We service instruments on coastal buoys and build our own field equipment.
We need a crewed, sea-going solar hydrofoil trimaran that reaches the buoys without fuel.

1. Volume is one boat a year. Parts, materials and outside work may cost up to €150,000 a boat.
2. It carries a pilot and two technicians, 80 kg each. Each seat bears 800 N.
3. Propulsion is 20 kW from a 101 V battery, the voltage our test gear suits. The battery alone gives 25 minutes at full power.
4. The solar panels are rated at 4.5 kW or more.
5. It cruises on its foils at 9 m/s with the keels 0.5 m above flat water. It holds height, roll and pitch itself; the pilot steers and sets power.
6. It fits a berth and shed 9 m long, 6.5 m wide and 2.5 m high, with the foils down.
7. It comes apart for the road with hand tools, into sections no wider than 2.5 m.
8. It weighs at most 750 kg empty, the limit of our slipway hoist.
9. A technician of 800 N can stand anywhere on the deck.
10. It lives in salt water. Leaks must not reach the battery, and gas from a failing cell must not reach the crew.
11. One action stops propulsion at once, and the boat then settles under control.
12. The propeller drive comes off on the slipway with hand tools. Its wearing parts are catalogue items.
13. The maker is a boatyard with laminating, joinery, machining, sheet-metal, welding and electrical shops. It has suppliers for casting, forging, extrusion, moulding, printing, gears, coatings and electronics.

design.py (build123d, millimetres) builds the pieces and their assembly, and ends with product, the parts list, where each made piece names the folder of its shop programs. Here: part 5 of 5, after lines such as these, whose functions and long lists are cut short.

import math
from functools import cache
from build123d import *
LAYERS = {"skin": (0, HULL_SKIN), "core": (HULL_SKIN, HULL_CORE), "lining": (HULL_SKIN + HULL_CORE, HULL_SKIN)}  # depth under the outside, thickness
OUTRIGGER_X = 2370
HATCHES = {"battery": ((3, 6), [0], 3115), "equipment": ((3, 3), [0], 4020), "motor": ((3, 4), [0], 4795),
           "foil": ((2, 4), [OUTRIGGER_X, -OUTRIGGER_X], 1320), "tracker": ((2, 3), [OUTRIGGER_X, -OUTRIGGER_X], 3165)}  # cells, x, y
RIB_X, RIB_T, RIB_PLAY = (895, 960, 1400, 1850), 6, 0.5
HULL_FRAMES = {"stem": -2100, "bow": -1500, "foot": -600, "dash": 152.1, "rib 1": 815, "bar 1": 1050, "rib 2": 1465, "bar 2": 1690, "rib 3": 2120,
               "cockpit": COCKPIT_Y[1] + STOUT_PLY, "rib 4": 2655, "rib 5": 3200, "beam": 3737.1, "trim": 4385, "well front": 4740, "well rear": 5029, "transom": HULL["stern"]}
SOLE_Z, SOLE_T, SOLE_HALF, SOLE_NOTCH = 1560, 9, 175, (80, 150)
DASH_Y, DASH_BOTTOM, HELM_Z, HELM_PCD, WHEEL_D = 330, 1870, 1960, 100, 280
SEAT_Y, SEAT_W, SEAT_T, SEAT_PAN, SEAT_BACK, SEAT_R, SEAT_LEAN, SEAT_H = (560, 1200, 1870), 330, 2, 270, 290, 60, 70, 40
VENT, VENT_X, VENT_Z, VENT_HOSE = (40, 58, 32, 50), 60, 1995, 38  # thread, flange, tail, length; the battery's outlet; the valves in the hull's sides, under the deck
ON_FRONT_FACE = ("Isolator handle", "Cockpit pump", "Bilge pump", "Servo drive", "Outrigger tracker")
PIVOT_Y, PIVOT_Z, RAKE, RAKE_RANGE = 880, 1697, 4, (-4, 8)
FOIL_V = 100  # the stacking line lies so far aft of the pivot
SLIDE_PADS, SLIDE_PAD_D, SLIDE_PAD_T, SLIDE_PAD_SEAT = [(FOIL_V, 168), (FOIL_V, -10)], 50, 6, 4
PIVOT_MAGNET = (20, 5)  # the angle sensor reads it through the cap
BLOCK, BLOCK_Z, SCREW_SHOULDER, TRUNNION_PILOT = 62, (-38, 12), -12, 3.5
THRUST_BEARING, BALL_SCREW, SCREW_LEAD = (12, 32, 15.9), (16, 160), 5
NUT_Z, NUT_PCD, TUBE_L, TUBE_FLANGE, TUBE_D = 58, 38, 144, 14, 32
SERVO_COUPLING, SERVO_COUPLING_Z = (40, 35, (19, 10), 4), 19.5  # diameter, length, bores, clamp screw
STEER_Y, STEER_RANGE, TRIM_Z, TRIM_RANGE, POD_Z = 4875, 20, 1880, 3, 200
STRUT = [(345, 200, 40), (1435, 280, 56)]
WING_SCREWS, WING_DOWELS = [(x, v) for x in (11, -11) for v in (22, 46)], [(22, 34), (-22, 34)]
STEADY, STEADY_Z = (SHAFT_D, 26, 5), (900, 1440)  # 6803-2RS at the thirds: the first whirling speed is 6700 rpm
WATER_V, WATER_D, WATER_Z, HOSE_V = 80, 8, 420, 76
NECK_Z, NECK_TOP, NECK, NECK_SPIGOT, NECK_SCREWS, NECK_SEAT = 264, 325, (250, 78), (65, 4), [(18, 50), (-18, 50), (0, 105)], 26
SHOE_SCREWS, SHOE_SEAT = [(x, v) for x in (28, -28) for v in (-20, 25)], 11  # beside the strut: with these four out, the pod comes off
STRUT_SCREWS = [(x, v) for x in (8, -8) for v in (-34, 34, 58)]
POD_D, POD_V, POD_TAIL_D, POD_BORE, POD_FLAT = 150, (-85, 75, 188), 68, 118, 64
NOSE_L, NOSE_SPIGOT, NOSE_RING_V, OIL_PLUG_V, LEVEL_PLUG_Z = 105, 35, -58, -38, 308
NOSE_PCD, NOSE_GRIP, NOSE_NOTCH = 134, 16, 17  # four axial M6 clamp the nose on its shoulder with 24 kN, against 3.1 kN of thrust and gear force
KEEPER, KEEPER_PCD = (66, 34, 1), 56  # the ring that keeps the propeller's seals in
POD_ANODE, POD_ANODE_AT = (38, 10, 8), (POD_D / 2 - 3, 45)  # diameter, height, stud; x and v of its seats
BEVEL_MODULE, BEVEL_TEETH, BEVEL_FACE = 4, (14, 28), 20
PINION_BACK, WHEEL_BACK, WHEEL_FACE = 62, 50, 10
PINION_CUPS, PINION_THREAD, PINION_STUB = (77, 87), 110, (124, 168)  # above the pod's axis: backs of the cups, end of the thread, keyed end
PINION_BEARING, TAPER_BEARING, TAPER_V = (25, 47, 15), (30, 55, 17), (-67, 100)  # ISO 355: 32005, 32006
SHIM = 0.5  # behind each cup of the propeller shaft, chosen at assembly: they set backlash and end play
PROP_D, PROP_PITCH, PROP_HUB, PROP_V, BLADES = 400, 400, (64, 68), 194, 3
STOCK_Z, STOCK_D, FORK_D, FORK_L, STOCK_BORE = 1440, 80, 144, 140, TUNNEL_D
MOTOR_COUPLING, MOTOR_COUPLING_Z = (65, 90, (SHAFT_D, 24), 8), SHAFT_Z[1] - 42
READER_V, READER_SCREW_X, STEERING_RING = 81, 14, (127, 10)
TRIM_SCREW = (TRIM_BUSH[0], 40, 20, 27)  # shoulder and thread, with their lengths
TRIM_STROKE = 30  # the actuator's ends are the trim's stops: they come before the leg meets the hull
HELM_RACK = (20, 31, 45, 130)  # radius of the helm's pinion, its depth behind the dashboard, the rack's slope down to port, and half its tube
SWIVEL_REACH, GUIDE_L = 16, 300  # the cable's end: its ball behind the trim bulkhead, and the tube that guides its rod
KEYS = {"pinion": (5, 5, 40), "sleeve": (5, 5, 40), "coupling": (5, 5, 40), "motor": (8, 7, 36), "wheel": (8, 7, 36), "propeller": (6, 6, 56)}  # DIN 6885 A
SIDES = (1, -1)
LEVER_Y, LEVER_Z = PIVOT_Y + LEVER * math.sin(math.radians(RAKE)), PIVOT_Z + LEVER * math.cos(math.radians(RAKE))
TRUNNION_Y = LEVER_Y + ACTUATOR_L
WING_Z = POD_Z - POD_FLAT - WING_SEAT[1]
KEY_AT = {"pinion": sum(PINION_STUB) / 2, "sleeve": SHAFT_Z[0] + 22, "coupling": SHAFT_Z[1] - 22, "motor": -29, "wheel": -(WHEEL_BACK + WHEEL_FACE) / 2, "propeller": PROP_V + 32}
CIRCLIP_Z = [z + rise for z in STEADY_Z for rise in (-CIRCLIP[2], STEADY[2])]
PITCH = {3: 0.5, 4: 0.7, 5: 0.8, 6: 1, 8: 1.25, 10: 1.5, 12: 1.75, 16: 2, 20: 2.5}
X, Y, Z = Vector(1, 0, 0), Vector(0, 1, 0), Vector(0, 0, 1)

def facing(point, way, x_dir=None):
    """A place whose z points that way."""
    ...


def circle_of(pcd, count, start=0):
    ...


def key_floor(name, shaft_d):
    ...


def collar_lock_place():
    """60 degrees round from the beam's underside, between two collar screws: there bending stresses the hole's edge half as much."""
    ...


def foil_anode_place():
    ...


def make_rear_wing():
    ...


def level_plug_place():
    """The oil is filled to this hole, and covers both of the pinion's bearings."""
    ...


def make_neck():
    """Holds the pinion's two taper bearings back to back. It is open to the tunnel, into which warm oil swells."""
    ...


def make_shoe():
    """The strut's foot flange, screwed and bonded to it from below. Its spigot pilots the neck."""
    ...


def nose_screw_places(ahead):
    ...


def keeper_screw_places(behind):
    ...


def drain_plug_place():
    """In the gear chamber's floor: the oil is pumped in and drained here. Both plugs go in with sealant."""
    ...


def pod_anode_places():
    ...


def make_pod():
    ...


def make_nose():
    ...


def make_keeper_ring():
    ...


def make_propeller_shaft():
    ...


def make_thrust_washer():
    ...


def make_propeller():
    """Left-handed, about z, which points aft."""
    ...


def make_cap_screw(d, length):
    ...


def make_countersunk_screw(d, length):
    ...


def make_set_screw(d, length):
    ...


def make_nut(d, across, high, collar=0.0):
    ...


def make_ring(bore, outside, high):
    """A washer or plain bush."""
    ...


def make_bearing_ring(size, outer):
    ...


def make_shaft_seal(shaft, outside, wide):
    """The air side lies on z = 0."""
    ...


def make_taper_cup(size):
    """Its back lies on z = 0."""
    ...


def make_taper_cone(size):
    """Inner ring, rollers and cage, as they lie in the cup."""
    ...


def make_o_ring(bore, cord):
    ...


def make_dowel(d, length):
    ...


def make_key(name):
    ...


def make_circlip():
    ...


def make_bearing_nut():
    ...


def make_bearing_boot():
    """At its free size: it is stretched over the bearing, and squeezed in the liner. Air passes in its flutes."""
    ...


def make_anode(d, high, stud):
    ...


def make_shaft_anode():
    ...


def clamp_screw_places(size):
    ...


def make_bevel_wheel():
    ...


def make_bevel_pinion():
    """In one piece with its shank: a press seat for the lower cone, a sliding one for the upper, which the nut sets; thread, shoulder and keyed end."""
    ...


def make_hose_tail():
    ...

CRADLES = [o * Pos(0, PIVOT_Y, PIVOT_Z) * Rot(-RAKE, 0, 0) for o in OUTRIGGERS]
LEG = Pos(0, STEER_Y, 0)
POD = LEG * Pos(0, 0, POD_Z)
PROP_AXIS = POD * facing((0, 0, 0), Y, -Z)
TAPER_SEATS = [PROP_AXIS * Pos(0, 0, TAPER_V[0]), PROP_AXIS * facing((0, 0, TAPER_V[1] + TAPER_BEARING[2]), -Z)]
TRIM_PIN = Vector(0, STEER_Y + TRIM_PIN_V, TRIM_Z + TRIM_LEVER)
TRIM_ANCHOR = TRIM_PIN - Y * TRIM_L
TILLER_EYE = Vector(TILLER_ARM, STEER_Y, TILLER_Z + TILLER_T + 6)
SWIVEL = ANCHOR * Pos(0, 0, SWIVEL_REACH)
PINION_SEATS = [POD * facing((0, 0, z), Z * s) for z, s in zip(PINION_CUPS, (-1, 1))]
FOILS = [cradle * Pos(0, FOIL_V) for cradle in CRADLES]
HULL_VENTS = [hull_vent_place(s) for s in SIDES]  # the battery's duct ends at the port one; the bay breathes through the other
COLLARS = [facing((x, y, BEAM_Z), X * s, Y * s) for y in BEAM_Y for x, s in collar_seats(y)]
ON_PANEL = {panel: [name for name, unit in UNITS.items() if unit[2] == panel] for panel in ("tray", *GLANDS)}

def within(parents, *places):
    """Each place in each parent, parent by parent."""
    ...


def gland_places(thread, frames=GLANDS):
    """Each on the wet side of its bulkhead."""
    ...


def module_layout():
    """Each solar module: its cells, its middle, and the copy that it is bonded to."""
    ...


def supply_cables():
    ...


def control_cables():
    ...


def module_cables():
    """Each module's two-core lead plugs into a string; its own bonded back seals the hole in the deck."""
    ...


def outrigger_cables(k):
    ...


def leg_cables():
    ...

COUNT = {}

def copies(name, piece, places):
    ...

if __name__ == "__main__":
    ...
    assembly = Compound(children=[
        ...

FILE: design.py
        *copies("Steady bearing outer", make_bearing_ring(STEADY, True), [LEG * Pos(0, 0, z) for z in STEADY_Z]),  # Steady bearing outer
        *copies("Steady bearing inner", make_bearing_ring(STEADY, False), [LEG * Pos(0, 0, z) for z in STEADY_Z]),  # Steady bearing inner
        *copies("Bearing boot", make_bearing_boot(), [LEG * Pos(0, 0, z) for z in STEADY_Z]),  # Bearing boot
        *copies("Circlip", make_circlip(), [LEG * Pos(0, 0, z) for z in CIRCLIP_Z]),  # Circlip
        *copies("Hose tail", make_hose_tail(), [LEG * Pos(0, WATER_V, STRUT[1][0])]),  # Hose tail
        *copies("Shoe", make_shoe(), [LEG]),  # Shoe
        *copies("Strut screw", make_cap_screw(8, 35), [LEG * facing((x, v, STRUT[0][0] - SHOE_SEAT), -Z) for x, v in STRUT_SCREWS]),  # Strut screw
        *copies("Shoe screw", make_cap_screw(8, 30), [LEG * Pos(x, v, NECK_TOP + SHOE_SEAT) for x, v in SHOE_SCREWS]),  # Shoe screw
        *copies("Shoe O-ring", make_o_ring(47, 2), [LEG * Pos(0, 0, NECK_TOP - 0.8)]),  # Shoe O-ring
        # -- pod, wing and propeller
        *copies("Neck", make_neck(), [LEG]),  # Neck
        *copies("Neck screw", make_cap_screw(8, 40), [LEG * Pos(x, v, NECK_Z + NECK_SEAT) for x, v in NECK_SCREWS]),  # Neck screw
        *copies("Neck O-ring", make_o_ring(65, 2), [LEG * Pos(0, 0, NECK_Z - 0.8)]),  # Neck O-ring
        *copies("Pinion bearing cup", make_taper_cup(PINION_BEARING), PINION_SEATS),  # Pinion bearing cup
        *copies("Pinion bearing cone", make_taper_cone(PINION_BEARING), PINION_SEATS),  # Pinion bearing cone
        *copies("Pinion nut", make_bearing_nut(), [POD * Pos(0, 0, PINION_CUPS[1] + PINION_BEARING[2])]),  # Pinion nut
        *copies("Bevel pinion", make_bevel_pinion(), [POD]),  # Bevel pinion
        *copies("Pod", make_pod(), [POD]),  # Pod
        *copies("Oil plug", make_set_screw(8, 12), [POD * drain_plug_place(), LEG * level_plug_place()]),  # Oil plug
        *copies("Pod anode", make_anode(*POD_ANODE), within([POD], *pod_anode_places())),  # Pod anode
        *copies("Nose", make_nose(), [POD]),  # Nose
        *copies("Nose O-ring", make_o_ring(113, 3), [PROP_AXIS * Pos(0, 0, NOSE_RING_V)]),  # Nose O-ring
        *copies("Nose screw", make_cap_screw(6, 30), within([POD], *nose_screw_places(NOSE_GRIP))),  # Nose screw
        *copies("Propeller shaft", make_propeller_shaft(), [PROP_AXIS]),  # Propeller shaft
        *copies("Bevel wheel", make_bevel_wheel(), [POD * facing((0, 0, 0), -Y, -Z)]),  # Bevel wheel
        *copies("Wheel key", make_key("wheel"), [PROP_AXIS * Pos(key_floor("wheel", TAPER_BEARING[0]), 0, KEY_AT["wheel"])]),  # Wheel key
        *copies("Shim", make_ring(45, 54.8, SHIM), within(TAPER_SEATS, (0, 0, -SHIM))),  # Shim
        *copies("Taper bearing cup", make_taper_cup(TAPER_BEARING), TAPER_SEATS),  # Taper bearing cup
        *copies("Taper bearing cone", make_taper_cone(TAPER_BEARING), TAPER_SEATS),  # Taper bearing cone
        *copies("Propeller seal", make_shaft_seal(25, 40, 7), [PROP_AXIS * facing((0, 0, POD_V[2] - 8), way) for way in (-Z, Z)]),  # Propeller seal
        *copies("Keeper ring", make_keeper_ring(), [PROP_AXIS * Pos(0, 0, POD_V[2])]),  # Keeper ring
        *copies("Keeper screw", make_cap_screw(3, 8), within([POD], *keeper_screw_places(KEEPER[2]))),  # Keeper screw
        *copies("Thrust washer", make_thrust_washer(), [PROP_AXIS * Pos(0, 0, PROP_V - 4)]),  # Thrust washer
        *copies("Propeller", make_propeller(), [PROP_AXIS * Pos(0, 0, PROP_V)]),  # Propeller
        *copies("Propeller key", make_key("propeller"), [PROP_AXIS * Pos(key_floor("propeller", 20), 0, KEY_AT["propeller"])]),  # Propeller key
        *copies("Propeller washer", make_ring(17, 30, 3), [PROP_AXIS * Pos(0, 0, PROP_V + PROP_HUB[1])]),  # Propeller washer
        *copies("Propeller nut", make_nut(16, 24, 14.8, 4.8), [PROP_AXIS * Pos(0, 0, PROP_V + PROP_HUB[1] + 3)]),  # Propeller nut
        *copies("Shaft anode", make_shaft_anode(), [PROP_AXIS * Pos(0, 0, PROP_V + PROP_HUB[1] + 22.6)]),  # Shaft anode
        *copies("Rear wing", make_rear_wing(), [LEG * Pos(0, 0, WING_Z)]),  # Rear wing
        *copies("Wing screw", make_countersunk_screw(8, 45), [LEG * facing((x, v, WING_Z), -Z) for x, v in WING_SCREWS]),  # Wing screw
        *copies("Wing dowel", make_dowel(6, 20), [POD * Pos(x, v, -POD_FLAT - 10) for x, v in WING_DOWELS]),  # Wing dowel
    ])

    def every(*names):
        return [f"{name}-{k + 1}" for name in names for k in range(COUNT[name])]

    def share(k, *names, of=2):
        """The k-th share of each piece's copies: of two, port (0) or starboard (1)."""
        return [copy for name in names for copy in every(name)[k * COUNT[name] // of:(k + 1) * COUNT[name] // of]]

    def put(what, way=None, travel=100):
        step = {"put": [what] if isinstance(what, str) else what}
        return {**step, "from": [round(v, 5) for v in way], "travel": travel} if way else step

    def put_by(what, *moves):
        """A way in of several moves, given from its place outward."""
        return put(what) | {"path": [list(move) for move in moves]}

    def both(pairs, travel=100):
        """Copies that alternate between port and starboard come from their own sides."""
        return [put(pairs[0::2], X, travel), put(pairs[1::2], -X, travel)]

    def group(name, steps, way, travel):
        return [{"group": name, "steps": steps}, put("@" + name, way, travel)]

    def sandwich(name, k, *let_in):
        """Skin, core and skin are bonded on a flat table, under vacuum."""
        return [put(share(0, name)[k]), put(every(name + " core")[k], Z), *[put(piece, Z) for piece in let_in], put(share(1, name)[k], Z)]

    def halves(hull, k=0):
        """Skin, core and lining of a shell's port half, and of its starboard half."""
        return [[f"{hull} {side} {layer}-{k + 1}" for layer in LAYERS] for side in ("port", "starboard")]

    def laid_up(name, port, starboard):
        """Each half is laid up in its mould and infused in one shot; then the moulds are closed on each other."""
        steps = [[put(half[0]), *[put(layer, -X * s, 400) for layer in half[1:]]] for half, s in zip((port, starboard), SIDES)]
        return steps[0] + group(name + " half", steps[1], -X, 100)

    def shell_joins(port, starboard, sleeves):
        """Epoxy throughout. The keel seam is taped with carbon inside and out, and a ply of glass parts each sleeve from the carbon; these plies are not drawn"""
        found = joined("glue", port, starboard)
        for skin, core, lining in (port, starboard):
            found += joined("glue", [skin, lining, *sleeves], core)
        return found

    def collars(hull):
        """The four collars of the centre hull (0) or an outrigger, with their screws."""
        seats = [2 * hull + n for n in (0, 1, 6, 7)]
        return [put(share(n, name, of=len(COLLARS)), X * SIDES[n % 2]) for n in seats for name in ("Collar", "Collar screw")]

    def joined(how, these, those):
        """One to one, or all of these to the one."""
        return [[a, b, how] for a, b in zip(these, [those] * len(these) if isinstance(those, str) else those)]

    def thread(d, start, end, male=False, pitch=None):
        return {"male": male, "d": d, "pitch": pitch or PITCH[d], "from": start, "to": end}

    def axial(d, start, end, male=True, pitch=None):
        return [thread(d, [0, 0, start], [0, 0, end], male, pitch)]

    def bought(name, grams, finish="stainless steel", material="stainless steel", threads=()):
        return {"bought": name, "grams": grams, "finish": finish, "material": material, "threads": list(threads)}

    PALE, DECK_GREY, CARBON, BLUE = "#c6c7ca paint", "#b3b1bd paint", "#26262a paint", "#2c6aa6 paint"
    HULL_BULKHEADS = dict(zip(HULL_FRAMES, ["Stem bulkhead", "Bow bulkhead", "Foot bulkhead", "Dash frame", "Front rib", "Front bar frame", "Middle rib", "Rear bar frame", "Rear rib",
                                            "Cockpit bulkhead", "Battery front rib", "Battery middle rib", "Beam bulkhead", "Trim bulkhead", "Well front bulkhead", "Well rear bulkhead", "Transom"]))
    OUTRIGGER_BULKHEADS = ["Outrigger stem bulkhead", "Outrigger bow bulkhead", "Outrigger bow ring", "Outrigger front bulkhead", "Trunk front bulkhead", "Trunk rear bulkhead",
                           "Outrigger middle bulkhead", "Outrigger front ring", "Outrigger rear ring", "Outrigger rear bulkhead"]
    PADS = ["Front port pad", "Front starboard pad", "Rear port pad", "Rear starboard pad"]
    hatch_parts = lambda part: [f"{name.capitalize()} hatch {part}" for name in HATCHES]
    frames = lambda *names: [HULL_BULKHEADS[name] + "-1" for name in names]
    MODULE_SIZES = sorted({cells for cells, _, _ in module_layout()})
    module_name = lambda cells: "Solar module %d x %d" % cells
    shell_layers = lambda layer: [f"{hull} {side} {layer}" for hull in ("Hull", "Outrigger") for side in ("port", "starboard")]

    MADE = [
        ("fabric", PALE, shell_layers("skin")),
        ("felt", "#c6c7ca plastic", shell_layers("core")),
        ("fabric", "#26262a plastic", shell_layers("lining")),
        ("aluminium 5052-H32", CARBON, ["Seat"]),
        ("aluminium 5052-H32", "aluminium", ["Battery box", "Battery box end", "Battery lid"]),
        ("plywood", CARBON, [*HULL_BULKHEADS.values(), *OUTRIGGER_BULKHEADS, "Sole", "Dashboard", "Seat cheek", "Drive tray", "Rail cleat", "Beam plug", "Well wall", "Well floor",
                             "Trunk knee", "Hull inwale", "Outrigger inwale"]),
        ("plywood", PALE, ["Transom", "Outrigger transom", "Deck rib", "Rib cap"]),
        ("plywood", DECK_GREY, ["Centre deck", "Side deck", "Outrigger foredeck", *hatch_parts("lid")]),
        ("ABS", "black plastic", PADS + hatch_parts("frame")),
        ("foam", "black rubber", [*hatch_parts("gasket"), "Battery gasket"]),
        ("foam", "#b3b1bd plastic", ["Centre deck core", "Side deck core"]),
        ("rubber NBR", "black rubber", ["Trunk gasket"]),
        ("PA12", "black plastic", ["Computer box", "Computer lid", "Trunk hood"]),
        ("aluminium 6061-T6", "#1b1b1d anodised", ["Front beam", "Rear beam"]),  # drawn tube to ASTM B210, anodised so that it slides through the collars
        ("aluminium 6061-T6", BLUE, ["Strut port half", "Strut starboard half", "Rear wing", "Shoe", "Neck", "Pod", "Nose"]),
        ("aluminium 6061-T6", "aluminium", ["Hull sleeve", "Outrigger sleeve", "Collar", "Floor rail", "Cradle port half", "Cradle starboard half", "Pivot cap",
                                            "Actuator post", "Bearing block", "Motor bell", "Push tube", "Stock", "Foot plate", "Head plate", "Port cheek", "Starboard cheek",
                                            "Retainer", "Stock spacer", "Tiller", "Pillar", "Motor plate", "Trim fork", "Backing plate", "Trunk port wall", "Trunk starboard wall",
                                            "Trunk front bar", "Trunk rear bar", "Trunk lid", "Frame web", "Pivot plate", "Liner", "Deck batten", "Tapping plate"]),
        ("aluminium 6061-T6", "#3a393f paint", ["Port foil strut", "Port foil wing", "Starboard foil strut", "Starboard foil wing", "Propeller"]),
        ("FR4", "green plastic", ["Flight board"]),
        ("acetal (POM)", "white plastic", ["Foot bush"]),
        ("PTFE", "white plastic", ["Slide pad"]),
        ("stainless steel 17-4PH", "stainless steel", ["Drive shaft", "Propeller shaft"]),  # boat shafting to ASTM A564, bought aged to H1150 and cut as sold
        ("stainless steel 316", "stainless steel", ["Pivot pin", "Shaft sleeve", "Thrust washer", "Keeper ring"])]
    STANDARD = {  # stainless A4; machine screws and plain nuts go in with thread locker, which keeps the sea out of their threads, and seats in aluminium with barrier paste
        "Collar screw": "ISO4762 M8x25", "Collar clamp screw": "ISO4762 M8x30", "Collar lock screw": "ISO4026 M8x16", "Hatch screw": "ISO10642 M5x20", "Helm screw": "ISO4762 M6x20",
        "Deck screw": "ISO10642 M6x25",
        "Wheel nut": "ISO7040 M12", "Battery screw": "ISO4762 M5x12", "Battery lid screw": "TAPPING 4.2x9.5", "Tray screw": "ISO4762 M5x20",
        **dict.fromkeys(("Unit screw", "Pump screw", "Switchgear screw", "Servo drive screw", "Outrigger tracker screw", "Outrigger pump screw"), "TAPPING 4.2x13"),
        "Board screw": "TAPPING 2.9x8", "Computer screw": "TAPPING 2.9x9.5", "Cradle screw": "ISO4762 M8x45", "Trunk bolt": "ISO10642 M8x40", "Bar screw": "ISO4762 M8x25",
        "Foil screw": "ISO4762 M8x30", "Pivot set screw": "ISO4026 M8x20", "Pivot screw": "ISO4762 M5x20", "Switch nut": "ISO4035 M12x1", "Bell screw": "ISO4762 M5x60",
        "Post screw": "ISO4762 M8x45", "Sensor screw": "ISO4762 M5x25", "Servo screw": "ISO4762 M6x20", "Nut screw": "ISO4762 M5x20", "Rod end nut": "ISO4035 M12",
        "Lever clip": "DIN6799 9", "Cheek screw": "ISO10642 M8x30", "Fork screw": "ISO4762 M10x35", "Fork bolt": "ISO4762 M12x55", "Trim clip": "DIN6799 12",
        "Ring set screw": "ISO4026 M5x20", "Reader screw": "ISO4762 M3x16", "Retainer screw": "ISO4762 M6x16", "Tiller screw": "ISO4762 M8x30", "Tiller dowel": "ISO2338 6x20",
        "Motor screw": "ISO4762 M8x140", "Tang bolt": "ISO4762 M12x90", "Strut screw": "ISO4762 M8x35", "Shoe screw": "ISO4762 M8x30", "Neck screw": "ISO4762 M8x40",
        "Oil plug": "ISO4026 M8x12", "Nose screw": "ISO4762 M6x30", "Propeller washer": "ISO7089 M16", "Propeller nut": "ISO7040 M16", "Anchor washer": "ISO7089 M16",
        "Servo clamp screw": "ISO4762 M4x16", "Motor clamp screw": "ISO4762 M8x25", "Anchor nut": "ISO4035 M16", "Wing screw": "ISO10642 M8x45", "Wing dowel": "ISO2338 6x20",
        "Web screw": "ISO4762 M8x20", "Pivot plate screw": "ISO4762 M8x30", "Trunk lid screw": "ISO4762 M4x16", "Keeper screw": "ISO4762 M3x8"}
    ELECTRICS = {
        "Main fuse": ("fused battery disconnect switch 250 A 125 V DC, rear-operated, ignition-protected", 700),
        "Contactor": ("sealed contactor box 120 V DC: 300 A with precharge, 60 A with 10 s off-delay, branch fuses, coils 12 V", 2200),
        "Battery manager": ("battery management unit, 28 cells, with insulation monitor and fault contact, CAN", 700),
        "Inertial unit": ("inertial unit with satellite receiver, 12 V, CAN", 120), "Centre tracker": ("solar tracker box, 6 channels, 2.2 kW to 118 V", 3600),
        "Motor controller": ("three-phase motor controller 120 V 350 A, water-cooled, resolver input", 5200),
        "Converter": ("DC-DC converter 100 V to 48 V 55 A (90 A peak) and 13.8 V 15 A, isolated, each output fused", 3200),
        "Backup battery": ("lithium iron phosphate battery 12 V 12 Ah with protection, 20 A, each outlet fused", 1500),
        "Signal hub": ("distribution box, 12 M12 sockets to one 16-core trunk cable, with 12 V relay of 15 s off-delay, IP67", 450),
        "Cooling pump": ("self-priming diaphragm pump 12 V 30 W", 900), "Bilge pump": ("bilge pump 12 V 25 W with leak sensor and non-return valve", 400),
        "Cockpit pump": ("bilge pump 12 V 25 W with level switch and non-return valve", 400),
        "Servo drive": ("servo drive 48 V 30 A, 45 A peak, with 54 V braking chopper and 100 W resistor, brake output, enable, limit and leak inputs, CAN", 1150),
        "Outrigger tracker": ("solar tracker box, 8 channels, 2.2 kW to 118 V", 3600), "Outrigger pump": ("bilge pump 12 V 25 W with level switch, buzzer, alarm contact and non-return valve", 400)}
    CONTROLS = {"Display": ("display 5 inch, 12 V, with CAN hub and logger", 350, "black plastic"), "Stop button": ("emergency stop button 22 mm, 2 NC", 60, "red plastic"),
                "Lanyard switch": ("dead-man lanyard switch 22 mm, NC", 60, "red plastic"), "Main switch": ("key switch 22 mm, two poles", 70, "black plastic"),
                "Throttle": ("throttle lever with Hall sensor and detent, 5 V", 180, "black plastic")}
    pieces = {name: {"folder": name.lower().replace(" ", "_"), "material": material, "finish": finish} for material, finish, names in MADE for name in names}
    pieces |= {side + " outrigger deck": {"folder": "outrigger_deck", "material": "plywood", "finish": finish} for side, finish in (("Port", DECK_GREY), ("Starboard", "#48474a paint"))}
    pieces |= {name: {"bought": size, "finish": "stainless steel"} for name, size in STANDARD.items()}
    pieces |= {name: bought(*entry, "dark grey paint", "aluminium") for name, entry in ELECTRICS.items()}
    pieces |= {name: bought(*entry, "PA6", axial(22, 0, -22, pitch=1.5)) for name, entry in CONTROLS.items()}
    pieces |= {module_name(c): bought(f"flexible solar module, {c[0]} x {c[1]} cells, {5 * c[0] * c[1]} W, with bypass diode", 46 * c[0] * c[1], "#6a6567 plastic", "PET") for c in MODULE_SIZES}
    for names, *entry in [  # units of a fixed and a moving part, with the grams of each
            ({"Servo": 2750, "Servo rotor": 1050}, "brushless servo motor 48 V 1000 W, 4 N m, 12 N m peak, IP67, with spring brake and encoder", "black paint", "steel"),
            ({"Ball screw": 300, "Ball nut": 220}, "stainless ball screw and nut 16 x 5 with wipers, thread 160 long, 11 kN", "stainless steel", "stainless steel"),
            ({"Screw bearing outer": 35, "Screw bearing inner": 23}, "double-row angular contact bearing 3201-2RS", "bright steel", "bearing steel"),
            ({"Pinion bearing cup": 36, "Pinion bearing cone": 74}, "taper roller bearing 32005, 25 x 47 x 15", "bright steel", "bearing steel"),
            ({"Steady bearing outer": 5, "Steady bearing inner": 3}, "sealed stainless ball bearing 6803-2RS, 17 x 26 x 5", "stainless steel", "stainless steel"),
            ({"Taper bearing cup": 56, "Taper bearing cone": 114}, "taper roller bearing 32006, 30 x 55 x 17", "bright steel", "bearing steel"),
            ({"Stock bearing outer": 350, "Stock bearing inner": 250}, "stainless ball bearing 6014-2RS, 70 x 110 x 20", "stainless steel", "stainless steel"),
            ({"Bevel pinion": 570, "Bevel wheel": 1050}, "straight bevel reducer set 2:1, module 4, 14 and 28 teeth, face 20, case-hardened and lapped, pinion with shank", "grey steel", "steel"),
            ({"Motor": 10500, "Motor rotor": 4500}, "permanent-magnet motor 100 V 20 kW, 48 N m, 75 N m peak, 4000 rpm, water-cooled, with resolver", "aluminium", "aluminium"),
            ({"Trim actuator": 5000, "Trim actuator rod": 1300}, f"ball-screw linear actuator 48 V 350 W, 20000 N, 9.5 mm/s, stroke {TRIM_STROKE}, IP67, with spring brake, driver, end switches and position sensor", "aluminium", "aluminium"),
            ({"Steering reader": 32, "Steering ring": 600}, "magnetic encoder ring and reader 127, bore 80, IP67", "black paint", "stainless steel"),
            ({"Cable anchor": 110, "Cable guide": 310}, "swivel bulkhead mount M16 with the sealed guide tube of a push-pull steering cable, travel 130", "stainless steel", "stainless steel"),
            ({"Cable rod": 240, "Cable eye": 13}, "output rod 10 of a push-pull steering cable, with ball eye, bore 10", "stainless steel", "stainless steel"),
            ({"Helm": 1300, "Helm shaft": 300}, "rack-and-pinion helm for a push-pull cable, travel 130, with friction brake", "aluminium", "aluminium")]:
        pieces |= {name: bought(entry[0], grams, *entry[1:]) for name, grams in names.items()}
    pieces["Ball screw"]["threads"] = axial(12, SCREW_SHOULDER - 28, SCREW_SHOULDER - 14, pitch=1)
    pieces["Bevel pinion"]["threads"] = axial(25, PINION_CUPS[1] + PINION_BEARING[2] - 1, PINION_THREAD, pitch=1.5)
    pieces["Cable anchor"]["threads"] = axial(16, 0, -25)
    pieces["Helm"]["threads"] = [thread(6, [x, y, 0], [x, y, -14]) for x, y in circle_of(HELM_PCD, 4, 45)]
    pieces["Steering ring"]["threads"] = [thread(5, *([0, -d / 2, STEERING_RING[1] / 2] for d in (STEERING_RING[0], STOCK_D)))]
    pieces["Helm shaft"]["threads"] = axial(12, 84, 100)
    pieces |= {
        "Battery module": bought("lithium-ion module 25.2 V 3 kWh, with cell taps, protection and thermistors", 20000, "dark grey paint", "aluminium"),
        "Pivot bush": bought("flanged plain bush 30 x 34 x 26, flange 42, PTFE composite on a 316 backing", 46),
        "Trunnion bush": bought("flanged plain bush 12 x 14 x 15, flange 20, plastic", 1, "dark grey plastic", "PA6"),
        "Trim bush": bought("flanged plain bush 25 x 28 x 21.5, flange 35, PTFE composite on a 316 backing", 24),
        "Bearing boot": bought("rubber damping ring for a bearing 26 x 5", 2, "black rubber", "rubber"),
        "Circlip": bought("stainless circlip DIN 471 17 x 1", 0.8) | {"flexible": True},
        "Pinion nut": bought("self-locking slotted bearing nut M25 x 1.5", 28, "bright steel", "steel", axial(25, 0, 7, False, 1.5)),
        "Foil anode": bought("zinc button anode 24, M6 stud", 22, "zinc", "zinc", axial(6, 0, -10)),
        "Pod anode": bought("zinc button anode 38, M8 stud", 72, "zinc", "zinc", axial(8, 0, -10)),
        "Shaft anode": bought("zinc propeller nut anode M16", 165, "zinc", "zinc", axial(16, 0, 18, False)),
        **dict.fromkeys(("Bar washer", "Pivot plate washer"), bought("large washer ISO 7093, 8.4 x 24 x 2", 6)),
        **dict.fromkeys(("Small gland", "Tap gland"), bought("cable gland M16 x 1.5, long thread, IP68", 9, "black plastic", "PA6", axial(16, 0, -18, pitch=1.5))),
        **dict.fromkeys(("Small gland nut", "Tap gland nut"), bought("gland lock nut M16 x 1.5", 2, "black plastic", "PA6", axial(16, 0, 5, False, 1.5))),
        **dict.fromkeys(("Large gland", "Computer gland", "Battery gland", "Outlet gland"), bought("cable gland M20 x 1.5, long thread, IP68", 12, "black plastic", "PA6", axial(20, 0, -18, pitch=1.5))),
        **dict.fromkeys(("Large gland nut", "Computer gland nut", "Battery gland nut", "Outlet gland nut"), bought("gland lock nut M20 x 1.5", 2, "black plastic", "PA6", axial(20, 0, 5, False, 1.5))),
        **dict.fromkeys(("Port cable seal", "Starboard cable seal"), bought("split rubber cable seal 40 for a 9 mm panel, five bores, squeezed by its screws, IP67", 18, "black rubber", "rubber")),
        "Screw locknut": bought("thin self-locking nut M12 x 1", 9, threads=axial(12, 0, 8, False, 1)),
        "Stop pin": bought("cylindrical pin 16 m6 x 55, hardened stainless steel", 85), "Shim": bought("shim ring DIN 988 45 x 55 x 0.5", 3, "bright steel", "steel"),
        "Trunnion screw": bought("shoulder screw 12 x 25, M10", 46, threads=axial(10, 0, -16)),
        "Trim pivot screw": bought("shoulder screw 25 x 40, M20", 360, threads=axial(TRIM_SCREW[2], 0, -TRIM_SCREW[3])),
        "Tiller pin": bought("shoulder screw 10 x 12, M8", 20, threads=axial(8, 0, -13)),
        "Lever pin": bought("clevis pin 12 x 60 with groove, stainless 17-4 PH", 65), "Trim pin": bought("clevis pin 16 x 72 with groove, stainless 17-4 PH", 133),
        "Rod end": bought("rod end M12, 17 kN", 85, threads=axial(12, -22, -54)),
        "Servo coupling": bought("clamping jaw coupling 40 x 35, bores 19 and 10, 17 N m", 95, "aluminium", "aluminium"),
        "Motor coupling": bought("clamping jaw coupling 65 x 90, bores 17 and 24, both keyed, 160 N m", 620, "aluminium", "aluminium"),
        "Buffer": bought("rubber buffer 25 x 20, M6 stud", 22, "black rubber", "rubber", axial(6, 0, -10)),
        "Limit switch": bought("inductive proximity switch M12, flush, senses all metals at 4 mm, IP68", 35, threads=axial(12, 0, 35, pitch=1)),
        "Pivot sensor": bought("touchless absolute angle sensor, 14 bit, IP69", 60, "black plastic", "PA6"),
        "Pivot magnet": bought("samarium-cobalt disc magnet %d x %d, diametrically magnetised" % PIVOT_MAGNET, 13, "grey steel", "magnet SmCo"),
        "Pivot O-ring": {"bought": "ORING 34x2"}, "Shoe O-ring": {"bought": "ORING 47x2"},
        "Neck O-ring": {"bought": "ORING 65x2"}, "Nose O-ring": {"bought": "ORING 113x3"},
        "Propeller seal": bought("rotary shaft seal 25 x 40 x 7, type A, nbr", 10, "black rubber", "rubber NBR"),
        "Stock seal": bought("rotary shaft seal 17 x 35 x 7, FKM with a PTFE lip for dry running, stainless spring", 8, "black rubber", "rubber FKM"),
        "Breather nipple": bought("hose nipple M8 for a 6 mm bore", 8, threads=axial(8, 0, -8)),
        "Hose tail": bought("hose tail 8 mm", 8), "Junction box": bought("solar junction box, three-way, IP67", 70, "black plastic", "PA6"),
        "Wheel": bought("steering wheel 280, three spokes, keyed hub", 900, "black plastic", "aluminium"),
        "Control nut": bought("panel nut M22 x 1.5", 4, "black plastic", "PA6", axial(22, 0, 6, False, 1.5)),
        "Height sensor": bought("ultrasonic distance sensor 0.2 to 3 m, 12 V, CAN, IP68", 250, "light grey plastic", "PA6"),
        "Lead grommet": bought("push-in rubber cable grommet 14", 1.5, "black rubber", "rubber"),
        "Beam grommet": bought("rubber cable grommet 40 for a 9 mm panel", 8, "black rubber", "rubber"),
        "Outrigger grommet": bought("rubber cable grommet 40 for a 12 mm panel", 9, "black rubber", "rubber"),
        "Gas outlet": bought("skin fitting M40 x 1.5 with hose tail 32, anodised", 85, "aluminium", "aluminium", axial(VENT[0], 0, -18, pitch=1.5)),
        "Hull vent": bought("breather and pressure relief valve M40 x 1.5 with hose tail 32, opens at 20 mbar, IP68", 95, "aluminium", "aluminium", axial(VENT[0], 0, -18, pitch=1.5)),
        "Vent nut": bought("lock nut M40 x 1.5, anodised", 14, "aluminium", "aluminium", axial(VENT[0], 0, 7, False, 1.5)),
        "Isolator handle": bought("rotary handle of a disconnect switch, shaft 8, IP66", 110, "red plastic", "PA6"),
        "Bellows": bought("watertight rod bellows of neoprene-coated fabric, cuffs 42 and 32, 45 to 135 long", 35, "black rubber", "fabric"),
        "Hood clip": bought("stainless ear hose clamp 46", 6), "Tube clip": bought("stainless ear hose clamp 36", 5),
        "Hood plug": bought("blind rubber grommet 36 for a 3 mm panel", 9, "black rubber", "rubber EPDM"),
        **{f"{name.capitalize()} key": bought("parallel key A %d x %d x %d, stainless 1.4057" % size, round(math.prod(size) * 0.0075)) for name, size in KEYS.items()}}
    for name, size in (("Servo coupling", SERVO_COUPLING), ("Motor coupling", MOTOR_COUPLING)):
        pieces[name]["threads"] = [thread(size[3], [x, -0.5, z], [x, -3 * size[3], z]) for x, _, z in (place.position for place in clamp_screw_places(size))]

    # ---- The centre hull, the beams and the deck. Panels are bonded into the shells with epoxy.
    # Taped fillets of it back them and seal the walls of well and trunks along the bottom, and it seals cut edges and the screws in the watertight bulkheads; this is not drawn or listed
    # For transport the boat comes apart: with the cables unplugged, their seals opened and the collars' screws undone, each outrigger slides off the beams with its side deck,
    # which then unscrews from it, and the beams draw out of the centre hull.
    hull = halves("Hull")
    linings = [half[-1] for half in hull]
    joins = shell_joins(*hull, every("Hull sleeve")) + joined("weld", every("Battery box end"), "Battery box-1") + [["Battery gasket-1", "Battery lid-1", "glue"]]
    for lining, inwale in zip(linings, every("Hull inwale")):
        joins += joined("glue", frames(*HULL_FRAMES) + ["Dashboard-1", "Well floor-1", inwale], lining)
        joins += joined("glue", frames(*(name for name in HULL_FRAMES if name != "well front")), inwale)
    for n, pad in enumerate(PADS):
        side = ("port", "starboard")[n % 2]
        joins += joined("glue", every(pad), every(f"Hull {side} skin", f"Outrigger {side} skin"))
        joins += joined("glue", every(pad), [every("Hull sleeve")[n // 2], *every("Outrigger sleeve")[n // 2::2]])
    joins += joined("glue", frames("foot", "dash", "rib 1", "bar 1", "rib 2", "bar 2", "rib 3", "cockpit"), "Sole-1") + joined("glue", every("Seat cheek"), "Sole-1")
    joins += joined("glue", every("Seat cheek"), [seat for seat in every("Seat") for _ in SIDES])
    joins += [[rail, frame, "glue"] for rail in every("Floor rail") for frame in frames("rib 4", "rib 5", "beam")]
    joins += joined("glue", every("Rail cleat"), every("Floor rail")) + joined("glue", every("Rail cleat"), "Trim bulkhead-1")
    joins += [[wall, frame, "glue"] for wall in every("Well wall") for frame in frames("trim", "well front", "well rear") + ["Well floor-1"]]
    joins += joined("glue", frames("trim", "well front", "well rear"), "Well floor-1") + joined("glue", every("Pivot plate"), every("Well wall"))
    for n, beam in enumerate(every("Front beam", "Rear beam")):
        joins += joined("clamp", share(n, "Collar"), beam)
    joins += joined("glue", every(*hatch_parts("frame")), ["Centre deck-2"] * 3 + every("Port outrigger deck", "Starboard outrigger deck") * 2)
    joins += joined("glue", every("Height sensor"), share(0, "Side deck")) + joined("press", every("Port cable seal", "Starboard cable seal"), "Beam bulkhead-1")
    joins += joined("glue", every("Centre deck"), "Centre deck core-1") + joined("glue", every("Side deck"), every("Side deck core") * 2)
    joins += joined("glue", every("Beam plug"), [beam for beam in every("Front beam", "Rear beam") for _ in SIDES])
    joins += joined("glue", every(*hatch_parts("gasket")), every(*hatch_parts("frame"))) + joined("glue", share(0, "Junction box"), "Centre deck-1")
    for cells in MODULE_SIZES:
        joins += joined("glue", every(module_name(cells)), [on for size, _, on in module_layout() if size == cells])

    # ---- Each outrigger with its foil and rake actuator
    bodies, joints, loops, couples, drives, outrigger_steps, foil_steps = {"boat": []}, [], [], [], [], [], []
    strut_way = Z.rotate(Axis.X, -RAKE)
    for k, (side, s) in enumerate(zip(("port", "starboard"), SIDES)):
        own, one = (lambda *names: share(k, *names)), (lambda name: f"{name}-{k + 1}")
        x, transom, (foil, wing, deck) = s * OUTRIGGER_X, one("Outrigger transom"), (f"{side.capitalize()} {name}-1" for name in ("foil strut", "foil wing", "outrigger deck"))
        bodies[side + " foil"] = [foil, wing, *own("Cradle port half", "Cradle starboard half", "Cradle screw", "Pivot pin", "Pivot set screw", "Pivot magnet", "Slide pad",
                                                   "Foil anode", "Foil screw", "Lever pin", "Lever clip")]
        bodies[side + " actuator"] = own("Bearing block", "Screw bearing outer", "Motor bell", "Bell screw", "Servo", "Servo screw", "Trunnion screw")
        bodies[side + " screw"] = own("Ball screw", "Screw bearing inner", "Screw locknut", "Servo coupling", "Servo clamp screw", "Servo rotor")
        bodies[side + " nut"] = own("Ball nut", "Push tube", "Nut screw", "Rod end", "Rod end nut", "Tube clip")
        joints += [
            {"name": side + " rake", "type": "hinge", "on": "boat", "moves": side + " foil", "at": [x, PIVOT_Y, PIVOT_Z], "axis": [-1, 0, 0], "range": [a - RAKE for a in RAKE_RANGE]},
            {"name": side + " swing", "type": "hinge", "on": "boat", "moves": side + " actuator", "at": [x, TRUNNION_Y, LEVER_Z], "axis": [1, 0, 0], "range": [-1, 1]},
            {"name": side + " stroke", "type": "slide", "on": side + " actuator", "moves": side + " nut", "at": [x, TRUNNION_Y - NUT_Z, LEVER_Z], "axis": [0, -1, 0], "range": [-21, 42]},
            {"name": side + " servo", "type": "hinge", "on": side + " actuator", "moves": side + " screw", "at": [x, TRUNNION_Y + 20, LEVER_Z], "axis": [0, -1, 0]}]
        loops.append({"between": [side + " nut", side + " foil"], "at": [x, LEVER_Y, LEVER_Z], "axis": [1, 0, 0]})
        couples.append({"follows": side + " servo", "drive": side + " stroke", "ratio": -360 / SCREW_LEAD, "between": own("Ball screw", "Ball nut"), "unit": True})
        # 4 N m (the driver limits the peak to 5.8) x 377 x 0.9; lift, drag and the pads' friction ask up to 1100 N m
        drives.append({"joint": side + " rake", "by": own("Servo", "Servo rotor"), "rated": 1350, "peak": 1950, "speed": 25, "brake": True})
        shell, walls = halves("Outrigger", k), own("Trunk port wall", "Trunk starboard wall")
        cradle, boxes = own("Cradle port half", "Cradle starboard half"), share(2 + k, "Junction box", of=4)
        bars, ends = own("Trunk front bar", "Trunk rear bar"), own("Trunk front bulkhead", "Trunk rear bulkhead")
        linings, inwales, hatches = [half[-1] for half in shell], own("Outrigger inwale"), own("Foil hatch frame", "Tracker hatch frame")
        joins += shell_joins(*shell, own("Outrigger sleeve")) + [[foil, wing, "weld"], [one("Pivot magnet"), own("Pivot pin")[0], "glue"]]  # the weld is TIG
        joins += [[bulkhead, other, "glue"] for bulkhead in own(*OUTRIGGER_BULKHEADS) + [transom] for other in (*linings, *inwales, deck)]
        joins += joined("glue", inwales, linings) + joined("glue", inwales + own("Tapping plate", "Outrigger foredeck"), deck)
        joins += [[batten, share(n, "Side deck")[k], "glue"] for batten in own("Deck batten") for n in (0, 1)]
        joins += [[wall, end, "glue"] for wall in walls for end in bars + ends] + joined("glue", bars, ends)
        joins += joined("glue", own("Trunk knee"), [end for end in ends for _ in SIDES]) + joined("glue", own("Trunk knee"), walls[::-1] + walls)
        joins += joined("glue", own("Deck rib"), ["Centre deck-1"] + [one("Side deck")] * 3) + joined("glue", own("Rib cap"), own("Deck rib"))
        joins += joined("press", own("Pivot bush", "Trunnion bush", "Slide pad"), walls + own("Actuator post") + cradle * len(SLIDE_PADS))
        joins += joined("glue", boxes, deck)
        joins += [[one("Trunk hood"), one("Trunk lid"), "glue"], *joined("clamp", own("Hood clip", "Tube clip", "Push tube"), one("Bellows"))]
        joins += joined("clamp", own("Ball screw", "Servo rotor"), one("Servo coupling"))

        trunk = [put(cradle[1]), put(cradle[0], X), put(own("Cradle screw"), X), *both(own("Pivot pin")),
                 put(own("Pivot set screw"), -strut_way), put(one("Pivot magnet"), X), *both(own("Slide pad"))]
        actuator = [put(one("Bearing block")), put(own("Screw bearing outer", "Screw bearing inner"), Y), put(own("Ball screw", "Ball nut"), -Y), put(one("Screw locknut"), Y),
                    put(one("Motor bell"), Y), put(own("Bell screw"), -Y, 250), put(one("Servo coupling"), Y), put(own("Servo", "Servo rotor"), Y), put(own("Servo screw"), Y, 220),
                    put(own("Servo clamp screw"), Z)]
        actuator[2:3] = group(side + " push rod", [put(own("Ball screw", "Ball nut")), put(one("Push tube"), -Y, 200), put(own("Nut screw"), Y, 150),
                                                   *group(side + " eye", [put(one("Rod end")), put(one("Rod end nut"), Y)], -Y, 60)], -Y, 100)
        for n, way_in in enumerate((X, -X)):
            trunk += group(f"{side} wall {n + 1}", [put(walls[n]), put(own("Pivot bush")[n], -way_in)], way_in, 100) + [put(bars, -X)] * (n == 0)
            actuator += group(f"{side} post {n + 1}", [put(own("Actuator post")[n]), put(own("Trunnion bush")[n], -way_in)], way_in, 50)
        trunk += [*both(own("Pivot O-ring")), *both(own("Pivot cap")), put(one("Pivot sensor"), X), put(own("Sensor screw"), X), put(own("Pivot screw"), -X)]
        trunk += [*both(own("Trunk bolt")), *both(own("Limit switch")), *both(own("Switch nut"))]
        for n, outward in enumerate((-Y, Y)):
            trunk += [put_by(own("Buffer")[n], -outward * 11, Z * 300), put(ends[n], outward), *[put(share(2 * k + n, name, of=4), outward) for name in ("Bar washer", "Bar screw")]]
        trunk += [put(own("Trunk knee"), Z, 400), put(one("Outrigger pump"), Y), put(own("Outrigger pump screw"), Y)]
        fitted = [step for panel, unit in (("Outrigger middle bulkhead", "Servo drive"), ("Outrigger rear bulkhead", "Outrigger tracker"))
                  for step in group(f"{side} {unit}", [put(one(panel)), put(one(unit), -Y), put(own(unit + " screw"), -Y)], Z, 700)]
        side_deck = [*sandwich("Side deck", k, *own("Deck batten")), put(own("Deck rib", "Height sensor")[1:], -Z), put(own("Rib cap")[1:], -Z)]
        outrigger_steps += group(side + " outrigger", [
            *laid_up(side + " outrigger", *shell), put(own("Outrigger sleeve"), X, 500),
            put(own(*OUTRIGGER_BULKHEADS[:4], "Outrigger front ring", "Outrigger rear ring"), Z, 700), *fitted, *group(side + " trunk", trunk, Z, 700),
            *group(side + " transom", [put(transom), put(one("Outlet gland"), Y), put(one("Outlet gland nut"), -Y)], Z, 700),
            put(inwales, Z), *both([f"{pad}-{k + 2}" for pad in PADS]), *collars(k + 1), put(one("Outrigger grommet"), -Y, 30),
            *group(side + " deck", [put(deck), put(boxes + own("Tapping plate"), -Z), put(one("Outrigger foredeck"), Z), put(hatches, Z)], Z, 100),
            *group(side + " side deck", side_deck, Z, 300), put(own("Deck screw"), Z)], X * s, 1900)
        foil_steps += [*group(side + " foil", [put(foil), put(wing, -strut_way), put(one("Foil anode"), (FOILS[k] * foil_anode_place()).z_axis.direction, 20)], -strut_way, 400),
                       put(own("Foil screw"), strut_way, 400),
                       {"group": side + " lid", "steps": [put(one("Trunk lid")), put(one("Trunk hood"), Z),
                                                          *group(side + " bellows", [put(one("Bellows")), put(one("Hood clip"), -Y), put(one("Tube clip"), Y)], Y, 100)]},
                       *[put_by(these, Z * 110, Y * 300, Z * 400) for these in (one("Trunk gasket"), f"@{side} lid", own("Trunk lid screw"))],
                       {"group": side + " actuator", "steps": actuator + both(own("Trunnion screw"))}, put_by(f"@{side} actuator", Y * 190, Z * 400),
                       put(own("Post screw"), Z, 400), put_by(one("Lever pin"), X * 80, Y * 150, Z * 400), put_by(one("Lever clip"), Z * 15, -X * 30, Y * 150, Z * 400),
                       *[put_by(plug, X * 30 * way_out, Y * 150, Z * 400) for plug, way_out in zip(own("Hood plug"), SIDES)]]
    joins += joined("glue", frames(*(name for name in HULL_FRAMES if name != "well front")) + every("Hull inwale", "Well wall"), "Centre deck-1")

    # ---- The rear leg: trim, steering and propulsion
    bodies |= {
        "trim frame": every("Head plate", "Foot plate", "Foot bush", "Port cheek", "Starboard cheek", "Cheek screw", "Fork screw", "Trim pivot screw", "Stop pin", "Retainer",
                            "Frame web", "Web screw", "Retainer screw", "Stock bearing outer", "Steering reader", "Reader screw") + share(0, "Trim fork", "Trim pin", "Trim clip"),
        "trim case": ["Trim actuator-1"], "trim rod": ["Trim actuator rod-1"], "cable guide": ["Cable guide-1"], "cable rod": ["Cable rod-1"],
        "leg": every("Strut port half", "Strut starboard half", "Stock", "Tang bolt", "Liner", "Steady bearing outer", "Bearing boot", "Hose tail",
                     "Shoe", "Strut screw", "Shoe screw", "Shoe O-ring", "Neck", "Neck screw", "Neck O-ring", "Stock seal", "Breather nipple", "Keeper ring", "Keeper screw", "Pinion bearing cup",
                     "Pod anode", "Pod", "Oil plug", "Nose", "Nose O-ring", "Nose screw", "Shim", "Taper bearing cup", "Propeller seal", "Rear wing", "Wing screw", "Wing dowel",
                     "Steering ring", "Ring set screw", "Stock bearing inner", "Stock spacer", "Tiller", "Tiller screw", "Tiller dowel", "Tiller pin", "Cable eye",
                     "Pillar", "Motor plate", "Motor", "Motor screw"),
        "drive shaft": every("Drive shaft", "Bevel pinion", "Pinion key", "Pinion nut", "Pinion bearing cone", "Shaft sleeve", "Sleeve key", "Steady bearing inner", "Circlip",
                             "Coupling key", "Motor key", "Motor coupling", "Motor clamp screw", "Motor rotor"),
        "propeller": every("Propeller", "Propeller shaft", "Bevel wheel", "Wheel key", "Taper bearing cone", "Thrust washer", "Propeller key", "Propeller washer", "Propeller nut", "Shaft anode"),
        "wheel": every("Wheel", "Helm shaft", "Wheel nut")}
    joints += [
        {"name": "trim", "type": "hinge", "on": "boat", "moves": "trim frame", "at": [0, STEER_Y, TRIM_Z], "axis": [-1, 0, 0], "range": [-TRIM_RANGE, TRIM_RANGE]},
        {"name": "trim swing", "type": "hinge", "on": "boat", "moves": "trim case", "at": TRIM_ANCHOR, "axis": [1, 0, 0], "range": [-2, 2]},
        {"name": "trim stroke", "type": "slide", "on": "trim case", "moves": "trim rod", "at": TRIM_PIN - Y * 100, "axis": [0, 1, 0], "range": [-TRIM_STROKE / 2, TRIM_STROKE / 2]},
        {"name": "steering", "type": "hinge", "on": "trim frame", "moves": "leg", "at": [0, STEER_Y, TRIM_Z], "axis": [0, 0, 1], "range": [-STEER_RANGE, STEER_RANGE], "holds_by": "hand"},
        {"name": "cable swivel", "type": "ball", "on": "boat", "moves": "cable guide", "at": SWIVEL.position, "axis": [0, 1, 0], "range": [-3, 3]},
        {"name": "cable stroke", "type": "slide", "on": "cable guide", "moves": "cable rod", "at": SWIVEL.position + Y * (GUIDE_L - 40), "axis": [0, 1, 0], "range": [-65, 65]},
        {"name": "wheel", "type": "hinge", "on": "boat", "moves": "wheel", "at": [0, DASH_Y, HELM_Z], "axis": [0, 1, 0]},
        {"name": "propeller", "type": "hinge", "on": "leg", "moves": "propeller", "at": [0, STEER_Y + TAPER_V[1], POD_Z], "axis": [0, 1, 0]},
        {"name": "drive shaft", "type": "hinge", "on": "leg", "moves": "drive shaft", "at": [0, STEER_Y, POD_Z + PINION_BACK], "axis": [0, 0, 1]}]
    loops += [{"between": ["trim rod", "trim frame"], "at": TRIM_PIN, "axis": [1, 0, 0]}, {"between": ["cable rod", "leg"], "at": TILLER_EYE, "axis": [0, 0, 1], "type": "ball"}]
    couples += [{"follows": "drive shaft", "drive": "propeller", "ratio": BEVEL_TEETH[1] / BEVEL_TEETH[0], "between": ["Bevel pinion-1", "Bevel wheel-1"]},
                {"follows": "wheel", "drive": "cable stroke", "ratio": -math.degrees(1 / HELM_RACK[0]), "cable": True}]
    drives += [{"joint": "trim", "by": ["Trim actuator-1", "Trim actuator rod-1"], "rated": 5400, "peak": 5400, "speed": 2, "brake": True},  # 20 kN on 270 mm, against 2.4 kN of thrust on 1680 mm
               {"joint": "propeller", "by": ["Motor-1", "Motor rotor-1"], "rated": 92, "peak": 145, "speed": 12000}]  # 48 N m (75 peak) x 2 x 0.96
    joins += [["Strut port half-1", "Strut starboard half-1", "glue"], ["Foot bush-1", "Foot plate-1", "press"], ["Stop pin-1", "Head plate-1", "press"],
              *joined("press", every("Stock seal"), "Stock-1"), ["Shaft sleeve-1", "Drive shaft-1", "glue"]]
    joins += joined("glue", every("Liner", "Hose tail", "Shoe", "Stock"), "Strut port half-1") + joined("press", every("Propeller seal", "Wing dowel"), "Pod-1")
    joins += joined("glue", every("Shoe", "Stock"), "Liner-1") + joined("press", every("Bearing boot"), "Liner-1")
    joins += joined("press", every("Pinion bearing cup"), "Neck-1") + [["Pinion bearing cone-1", "Bevel pinion-1", "press"]]
    joins += joined("press", every("Taper bearing cup"), ["Nose-1", "Pod-1"]) + joined("press", every("Taper bearing cone"), "Propeller shaft-1")
    joins += joined("press", every("Tiller dowel"), "Stock-1") + joined("clamp", ["Drive shaft-1", "Motor rotor-1"], "Motor coupling-1")

    well = [put("Head plate-1"), put("Stop pin-1", Z), put("Port cheek-1", X), *group("foot", [put("Foot plate-1"), put("Foot bush-1", -Z)], -X, 100),
            put("Trim fork-1", -X), put("Starboard cheek-1", -X), *both(every("Cheek screw")), *both(every("Fork screw")),
            put(every("Steering reader", "Steering ring"), Y, 200), put(every("Reader screw"), -Z, 30), put("Frame web-1", Y), put(every("Web screw"), Y)]
    for n, way_in in enumerate((X, -X)):
        well += group(f"well wall {n + 1}", [put(f"Pivot plate-{n + 1}"), put(f"Trim bush-{n + 1}", -way_in), put(f"Well wall-{n + 1}", way_in)], way_in, 50)
    well += [*both(every("Pivot plate washer")), *both(every("Pivot plate screw")), *both(every("Trim pivot screw")), put(frames("well rear"), Y),
             put(frames("well front"), -Y, 400), put("Well floor-1", -Y, 400)]

    def bulkhead(name, *moves):
        """A watertight bulkhead is fitted out on the bench."""
        steps, screws = [put(frames(name))], every("Pump screw" if name == "trim" else "Switchgear screw")
        for thread, size in ((16, "Small"), (20, "Large")):
            count, wet = len(gland_places(thread, [name])), Y if name == "trim" else -Y
            steps += [put(every(part)[-count:] if name == "trim" else every(part)[:count], way_in) for part, way_in in ((size + " gland", wet), (size + " gland nut", -wet))]
        for n, unit in enumerate(ON_PANEL[name]):
            steps += [put(these, -Y if unit in ON_FRONT_FACE else Y) for these in (every(unit), screws[4 * n:4 * n + 4])]
        return [{"group": name + " bulkhead", "steps": steps}, put_by(f"@{name} bulkhead", *moves)]

    pinion = [put("Neck-1"), put("Pinion bearing cup-1", -Z), put("Pinion bearing cup-2", Z), *group("pinion shaft", [put("Bevel pinion-1"), put("Pinion bearing cone-1", Z, 150)], -Z, 150),
              put("Pinion bearing cone-2", Z), put("Pinion nut-1", Z), put("Neck O-ring-1", -Z)]
    strut = [put("Strut starboard half-1"), put("Liner-1", X), put("Strut port half-1", X), put("Shoe-1", -Z), put(every("Strut screw"), -Z),
             put("Hose tail-1", Z), put("Stock-1", Z, 200), put(every("Tang bolt"), X)]
    shaft = [put("Drive shaft-1")]
    for n, way_in in enumerate((-Z, Z)):
        outer, inner = share(n, "Circlip")[::SIDES[n]]
        shaft += [put(inner, way_in, 600), put(share(n, "Steady bearing outer", "Steady bearing inner"), way_in, 600), put(outer, way_in, 600), put(share(n, "Bearing boot"), way_in, 600)]
    shaft += [put("Sleeve key-1", X), put("Shaft sleeve-1", -Z)]
    leg = [put("Pod-1"), put("Shim-2", -Y, 250), put(share(1, "Taper bearing cup", "Taper bearing cone"), -Y, 250),
           *group("propeller shaft", [put("Propeller shaft-1"), put("Wheel key-1", -Z), put("Bevel wheel-1", -Y)], -Y, 400), put("Propeller seal-1", Y, 150), put("Propeller seal-2", Y, 150),
           *group("nose", [put("Nose-1"), put("Nose O-ring-1", Y), put("Shim-1", Y), put(share(0, "Taper bearing cup", "Taper bearing cone"), Y)], -Y, 100),
           put(every("Nose screw"), -Y), put("Keeper ring-1", Y, 150), put(every("Keeper screw"), Y),
           *group("pinion", pinion, Z, 100), put(every("Neck screw"), Z), put("Oil plug-1", -Z), put("Oil plug-2", X), *both(every("Pod anode")), put("Pinion key-1", X), put("Shoe O-ring-1", Z),
           *group("strut", strut, Z, 100), put(every("Shoe screw"), Z, 60), *group("drive shaft", shaft, Z, 1650), *[put(seal, Z) for seal in every("Stock seal")], put("Coupling key-1", X),
           put(every("Wing dowel"), -Z), put("Rear wing-1", -Z), put(every("Wing screw"), -Z),
           put("Thrust washer-1", Y, 150), put("Propeller key-1", -Z), put("Propeller-1", Y, 150), put("Propeller washer-1", Y), put("Propeller nut-1", Y), put("Shaft anode-1", Y)]
    order = [
        *laid_up("hull", *hull), put(every("Hull sleeve"), X, 800), put(frames("stem", "bow", "foot", "dash", "rib 1", "bar 1", "rib 2", "bar 2", "rib 3"), Z, 900), put("Sole-1", Y, 6000),
        *bulkhead("cockpit", Z * 20, Y * 100, Z * 900), put(frames("rib 4", "rib 5", "beam"), Z, 900), put(every("Floor rail"), Y, 3000), *group("well", well, Z, 900),
        *bulkhead("trim", Z * 900), put(frames("transom"), Z, 900), *[put_by(cleat, -X * 40 * s, -Y * 40, Z * 800) for cleat, s in zip(every("Rail cleat"), SIDES)],
        put("Drive tray-1", Z, 700), put(every("Tray screw"), Z, 700), put(every(*ON_PANEL["tray"]), Z, 700),
        *group("computer", [put("Computer box-1"), put("Flight board-1", Z), put(every("Board screw"), Z),
                            *group("computer lid", [put("Computer lid-1"), put("Computer gland-1", Z), put("Computer gland nut-1", -Z)], Z, 50),
                            put(every("Computer screw"), Z)], Z, 700), put(every("Unit screw"), Z, 700),
        put("Trim fork-2", Y), put("Backing plate-1", -Y), put(every("Fork bolt"), -Y),
        *both([pad + "-1" for pad in PADS]), *collars(0), put(every("Beam grommet"), Y, 30),
        *[put(copy, place.z_axis.direction * s, 60) for n, place in enumerate(HULL_VENTS) for copy, s in ((f"Hull vent-{n + 1}", 1), (f"Vent nut-{n + 2}", -1))],
        *group("dashboard", [put("Dashboard-1"), put(every("Helm", "Helm shaft"), -Y, 150), put(every("Helm screw"), Y), put(every(*CONTROLS), Y), put(every("Control nut"), -Y),
                             put("Wheel-1", Y), put("Wheel nut-1", Y)], Z, 500),
        put(every("Hull inwale"), Z), put(every("Seat cheek"), Z, 700), put(every("Seat"), Z, 700),
        *group("leg", leg, -Z, 700), put(every("Stock bearing outer", "Stock bearing inner"), Z, 150), put("Retainer-1", Z, 150), put(every("Retainer screw"), Z),
        put_by(["Ring set screw-1", "Breather nipple-1"], -Y * 200, Z * 400), put("Stock spacer-1", Z), put(every("Tiller dowel"), Z), put("Tiller-1", Z, 400),
        {"group": "cable end", "steps": [put(["Cable anchor-1", "Cable guide-1"]), put(["Cable rod-1", "Cable eye-1"], Y, 250)]}, put_by("@cable end", Y * 30, Z * 400),

        put("Anchor washer-1", -Y, 40), put("Anchor nut-1", -Y, 40), put(every("Tiller screw", "Tiller pin"), Z), *group("coupling", [put("Motor coupling-1"), put(every("Motor clamp screw"), Y)], Z, 300),
        put(every("Pillar"), Z), put("Motor plate-1", Z, 300), *group("motor", [put(every("Motor", "Motor rotor")), put("Motor key-1", X)], Z, 300), put(every("Motor screw"), Z, 300),
        put(every("Trim actuator", "Trim actuator rod"), Z, 400), put_by(every("Trim pin"), X * 77.5, Z * 400), put(every("Trim clip"), Z, 400),
        *group("centre deck", [*sandwich("Centre deck", 0), put(share(0, "Junction box") + every("Deck rib")[::len(RIB_X)], -Z),
                               put(every("Rib cap")[::len(RIB_X)], -Z), put(every(*hatch_parts("frame")[:3]), Z)], Z, 300),
        put(every("Front beam", "Rear beam"), X, 3700), *outrigger_steps,
        *[put(every("Collar lock screw")[n::2], (COLLARS[n] * collar_lock_place()).z_axis.direction, 700) for n in (0, 1)],
        *[put_by(every("Collar clamp screw")[n::2], Y * s * 130, -Z * 800) for n, s in enumerate(SIDES)], put(every("Lead grommet", "Port cable seal", "Starboard cable seal"), Y, 30), *both(every("Beam plug")), *foil_steps,
        *group("battery", [put("Battery box-1"), put(every("Battery box end"), Z, 300), put(every("Battery module"), Z, 300)], Z, 700), put(every("Battery screw"), Z, 300),
        *group("battery lid", [put("Battery lid-1"), put(every("Battery gasket", "Gas outlet"), -Z), put(every("Battery gland", "Tap gland") + ["Vent nut-1"], Z),
                               put(every("Battery gland nut", "Tap gland nut"), -Z)], Z, 500), *both(every("Battery lid screw"), 20),
        *[put(every(*hatch_parts(part)), Z) for part in ("gasket", "lid")], put(every("Hatch screw"), Z), put(every(*map(module_name, MODULE_SIZES)), Z)]

    product = {
        "name": "Solar hydrofoil trimaran", "yearly": 1, "pieces": pieces, "bodies": bodies, "joins": joins, "joints": joints, "loops": loops, "couples": couples, "drives": drives,
        "stops": [{"joint": "steering", "at": s * STEER_RANGE, "between": ["Tiller-1", "Stop pin-1"]} for s in SIDES],
        "slings": [[bellows, "boat", side + " nut"] for bellows, side in zip(every("Bellows"), ("port", "starboard"))],  # coated cloth, clipped to hood and push tube: it folds
        "balances": True,  # it floats, and flies on its foils; ashore it needs trestles
        "tools": [{"on": seat, "at": [0, y + SEAT_PAN, SOLE_Z + SOLE_T + SEAT_H], "payload_kg": 80} for seat, y in zip(every("Seat"), SEAT_Y)],  # the crew
        "carries": [{"on": [seat], "newtons": 800} for seat in every("Seat")],
        # Rails
        #   101 V, 220 A: four battery modules in series (every second one is turned round), fused disconnect, contactor, motor controller, in orange silicone
        #     leads of 35 mm2. The black returns of battery, contactor box and converter meet on the controller's negative bar. Other supply cables hold both their cores.
        #     The three tracker boxes feed 22 A each into the contactor box, from the string cables under the deck.
        #     The rail floats: green leads bond battery box and motor to the battery manager's insulation monitor.
        #   48 V, 55 A (90 A peak): converter, fed by the box's second contactor, to the trim actuator and, through the rear beam, to both servo drives.
        #     The converter takes nothing back: what the foils feed in when they drive their motors goes to the drives' braking resistors.
        #   12 V, 15 A: converter and backup battery. All four bilge pumps hang on the battery's own outlets, unswitched, the outriggers' through the rear beam.
        #     Flight board, dashboard and sensors are fed by the signal hub's relay, which the main switch's second pole works and which drops 15 s after it.
        # Motors and sensors
        #   Propulsion motor: three phases and resolver to the motor controller. Servos: power with brake pair, and encoder, to their drive,
        #     which also reads the pivot sensor and both limit switches, and the alarm contact of the outrigger's pump.
        #   Flight board: one trunk cable from its plug to the signal hub. From there CAN and the foils' enable (pin 8) to servo drives and trim actuator,
        #     CAN and the stop loop's return (pin 6) to the motor controller, CAN to
        #     battery manager, inertial unit and display; the steering reader, the cooling pump and the stop loop. Throttle and height sensors plug into the display's hub.
        # Stop circuit, in yellow: the coils' current passes stop button, lanyard switch and main switch, and then the fault contact in the battery manager.
        #   Opening any of them disables the motor controller and cuts propulsion and solar input at once. The foils' enable is an output of the flight board,
        #   which senses the loop, lands the boat and only then drops it. After 10 s the delayed contactor cuts the 48 V in any case, and the spring brakes close.
        "cables": supply_cables() + module_cables() + control_cables() + outrigger_cables(0) + outrigger_cables(1) + leg_cables(),
        "order": order,
        "tolerances": {"together": [["Tiller", "Stock"], ["Rear wing", "Pod"]]},  # their dowel holes are reamed through both, with the screws tight
        "show": [{"move": {"propeller": 720, "port rake": 4, "starboard rake": 4, "trim": -2}, "seconds": 1.5},
                 {"move": {"propeller": 1620, "port rake": -4, "starboard rake": 2, "trim": 0, "steering": 20}, "seconds": 1.5},
                 {"move": {"propeller": 2700, "port rake": 2, "starboard rake": -4, "trim": 2, "steering": -20}, "seconds": 2},
                 {"move": {"propeller": 3240, "port rake": -8, "starboard rake": -8, "trim": 0, "steering": 0}, "seconds": 1.5}],
        "spec": {"size": [5480, 8000, None], "volts": 101, "watts": 20000,
                 "flows": [{"of": "water", "bar": 1, "in": [11, STEER_Y + WATER_V, WATER_Z], "out": [0, STEER_Y + WATER_V, STRUT[1][0] + 18], "bore": 5}],
                 "loads": [*[{"on": foil, "newtons": 3200, "way": [0, 0, 1], "at": (cradle * Pos(-s * 420, FOIL_V, -1530)).position}  # in flight with the crew
                             for foil, cradle, s in zip(every("Port foil wing", "Starboard foil wing"), CRADLES, SIDES)],
                           {"on": "Rear wing-1", "newtons": 3400, "way": [0, 0, 1], "at": [0, STEER_Y + 30, WING_Z]}],
                 "grams": 660000}}
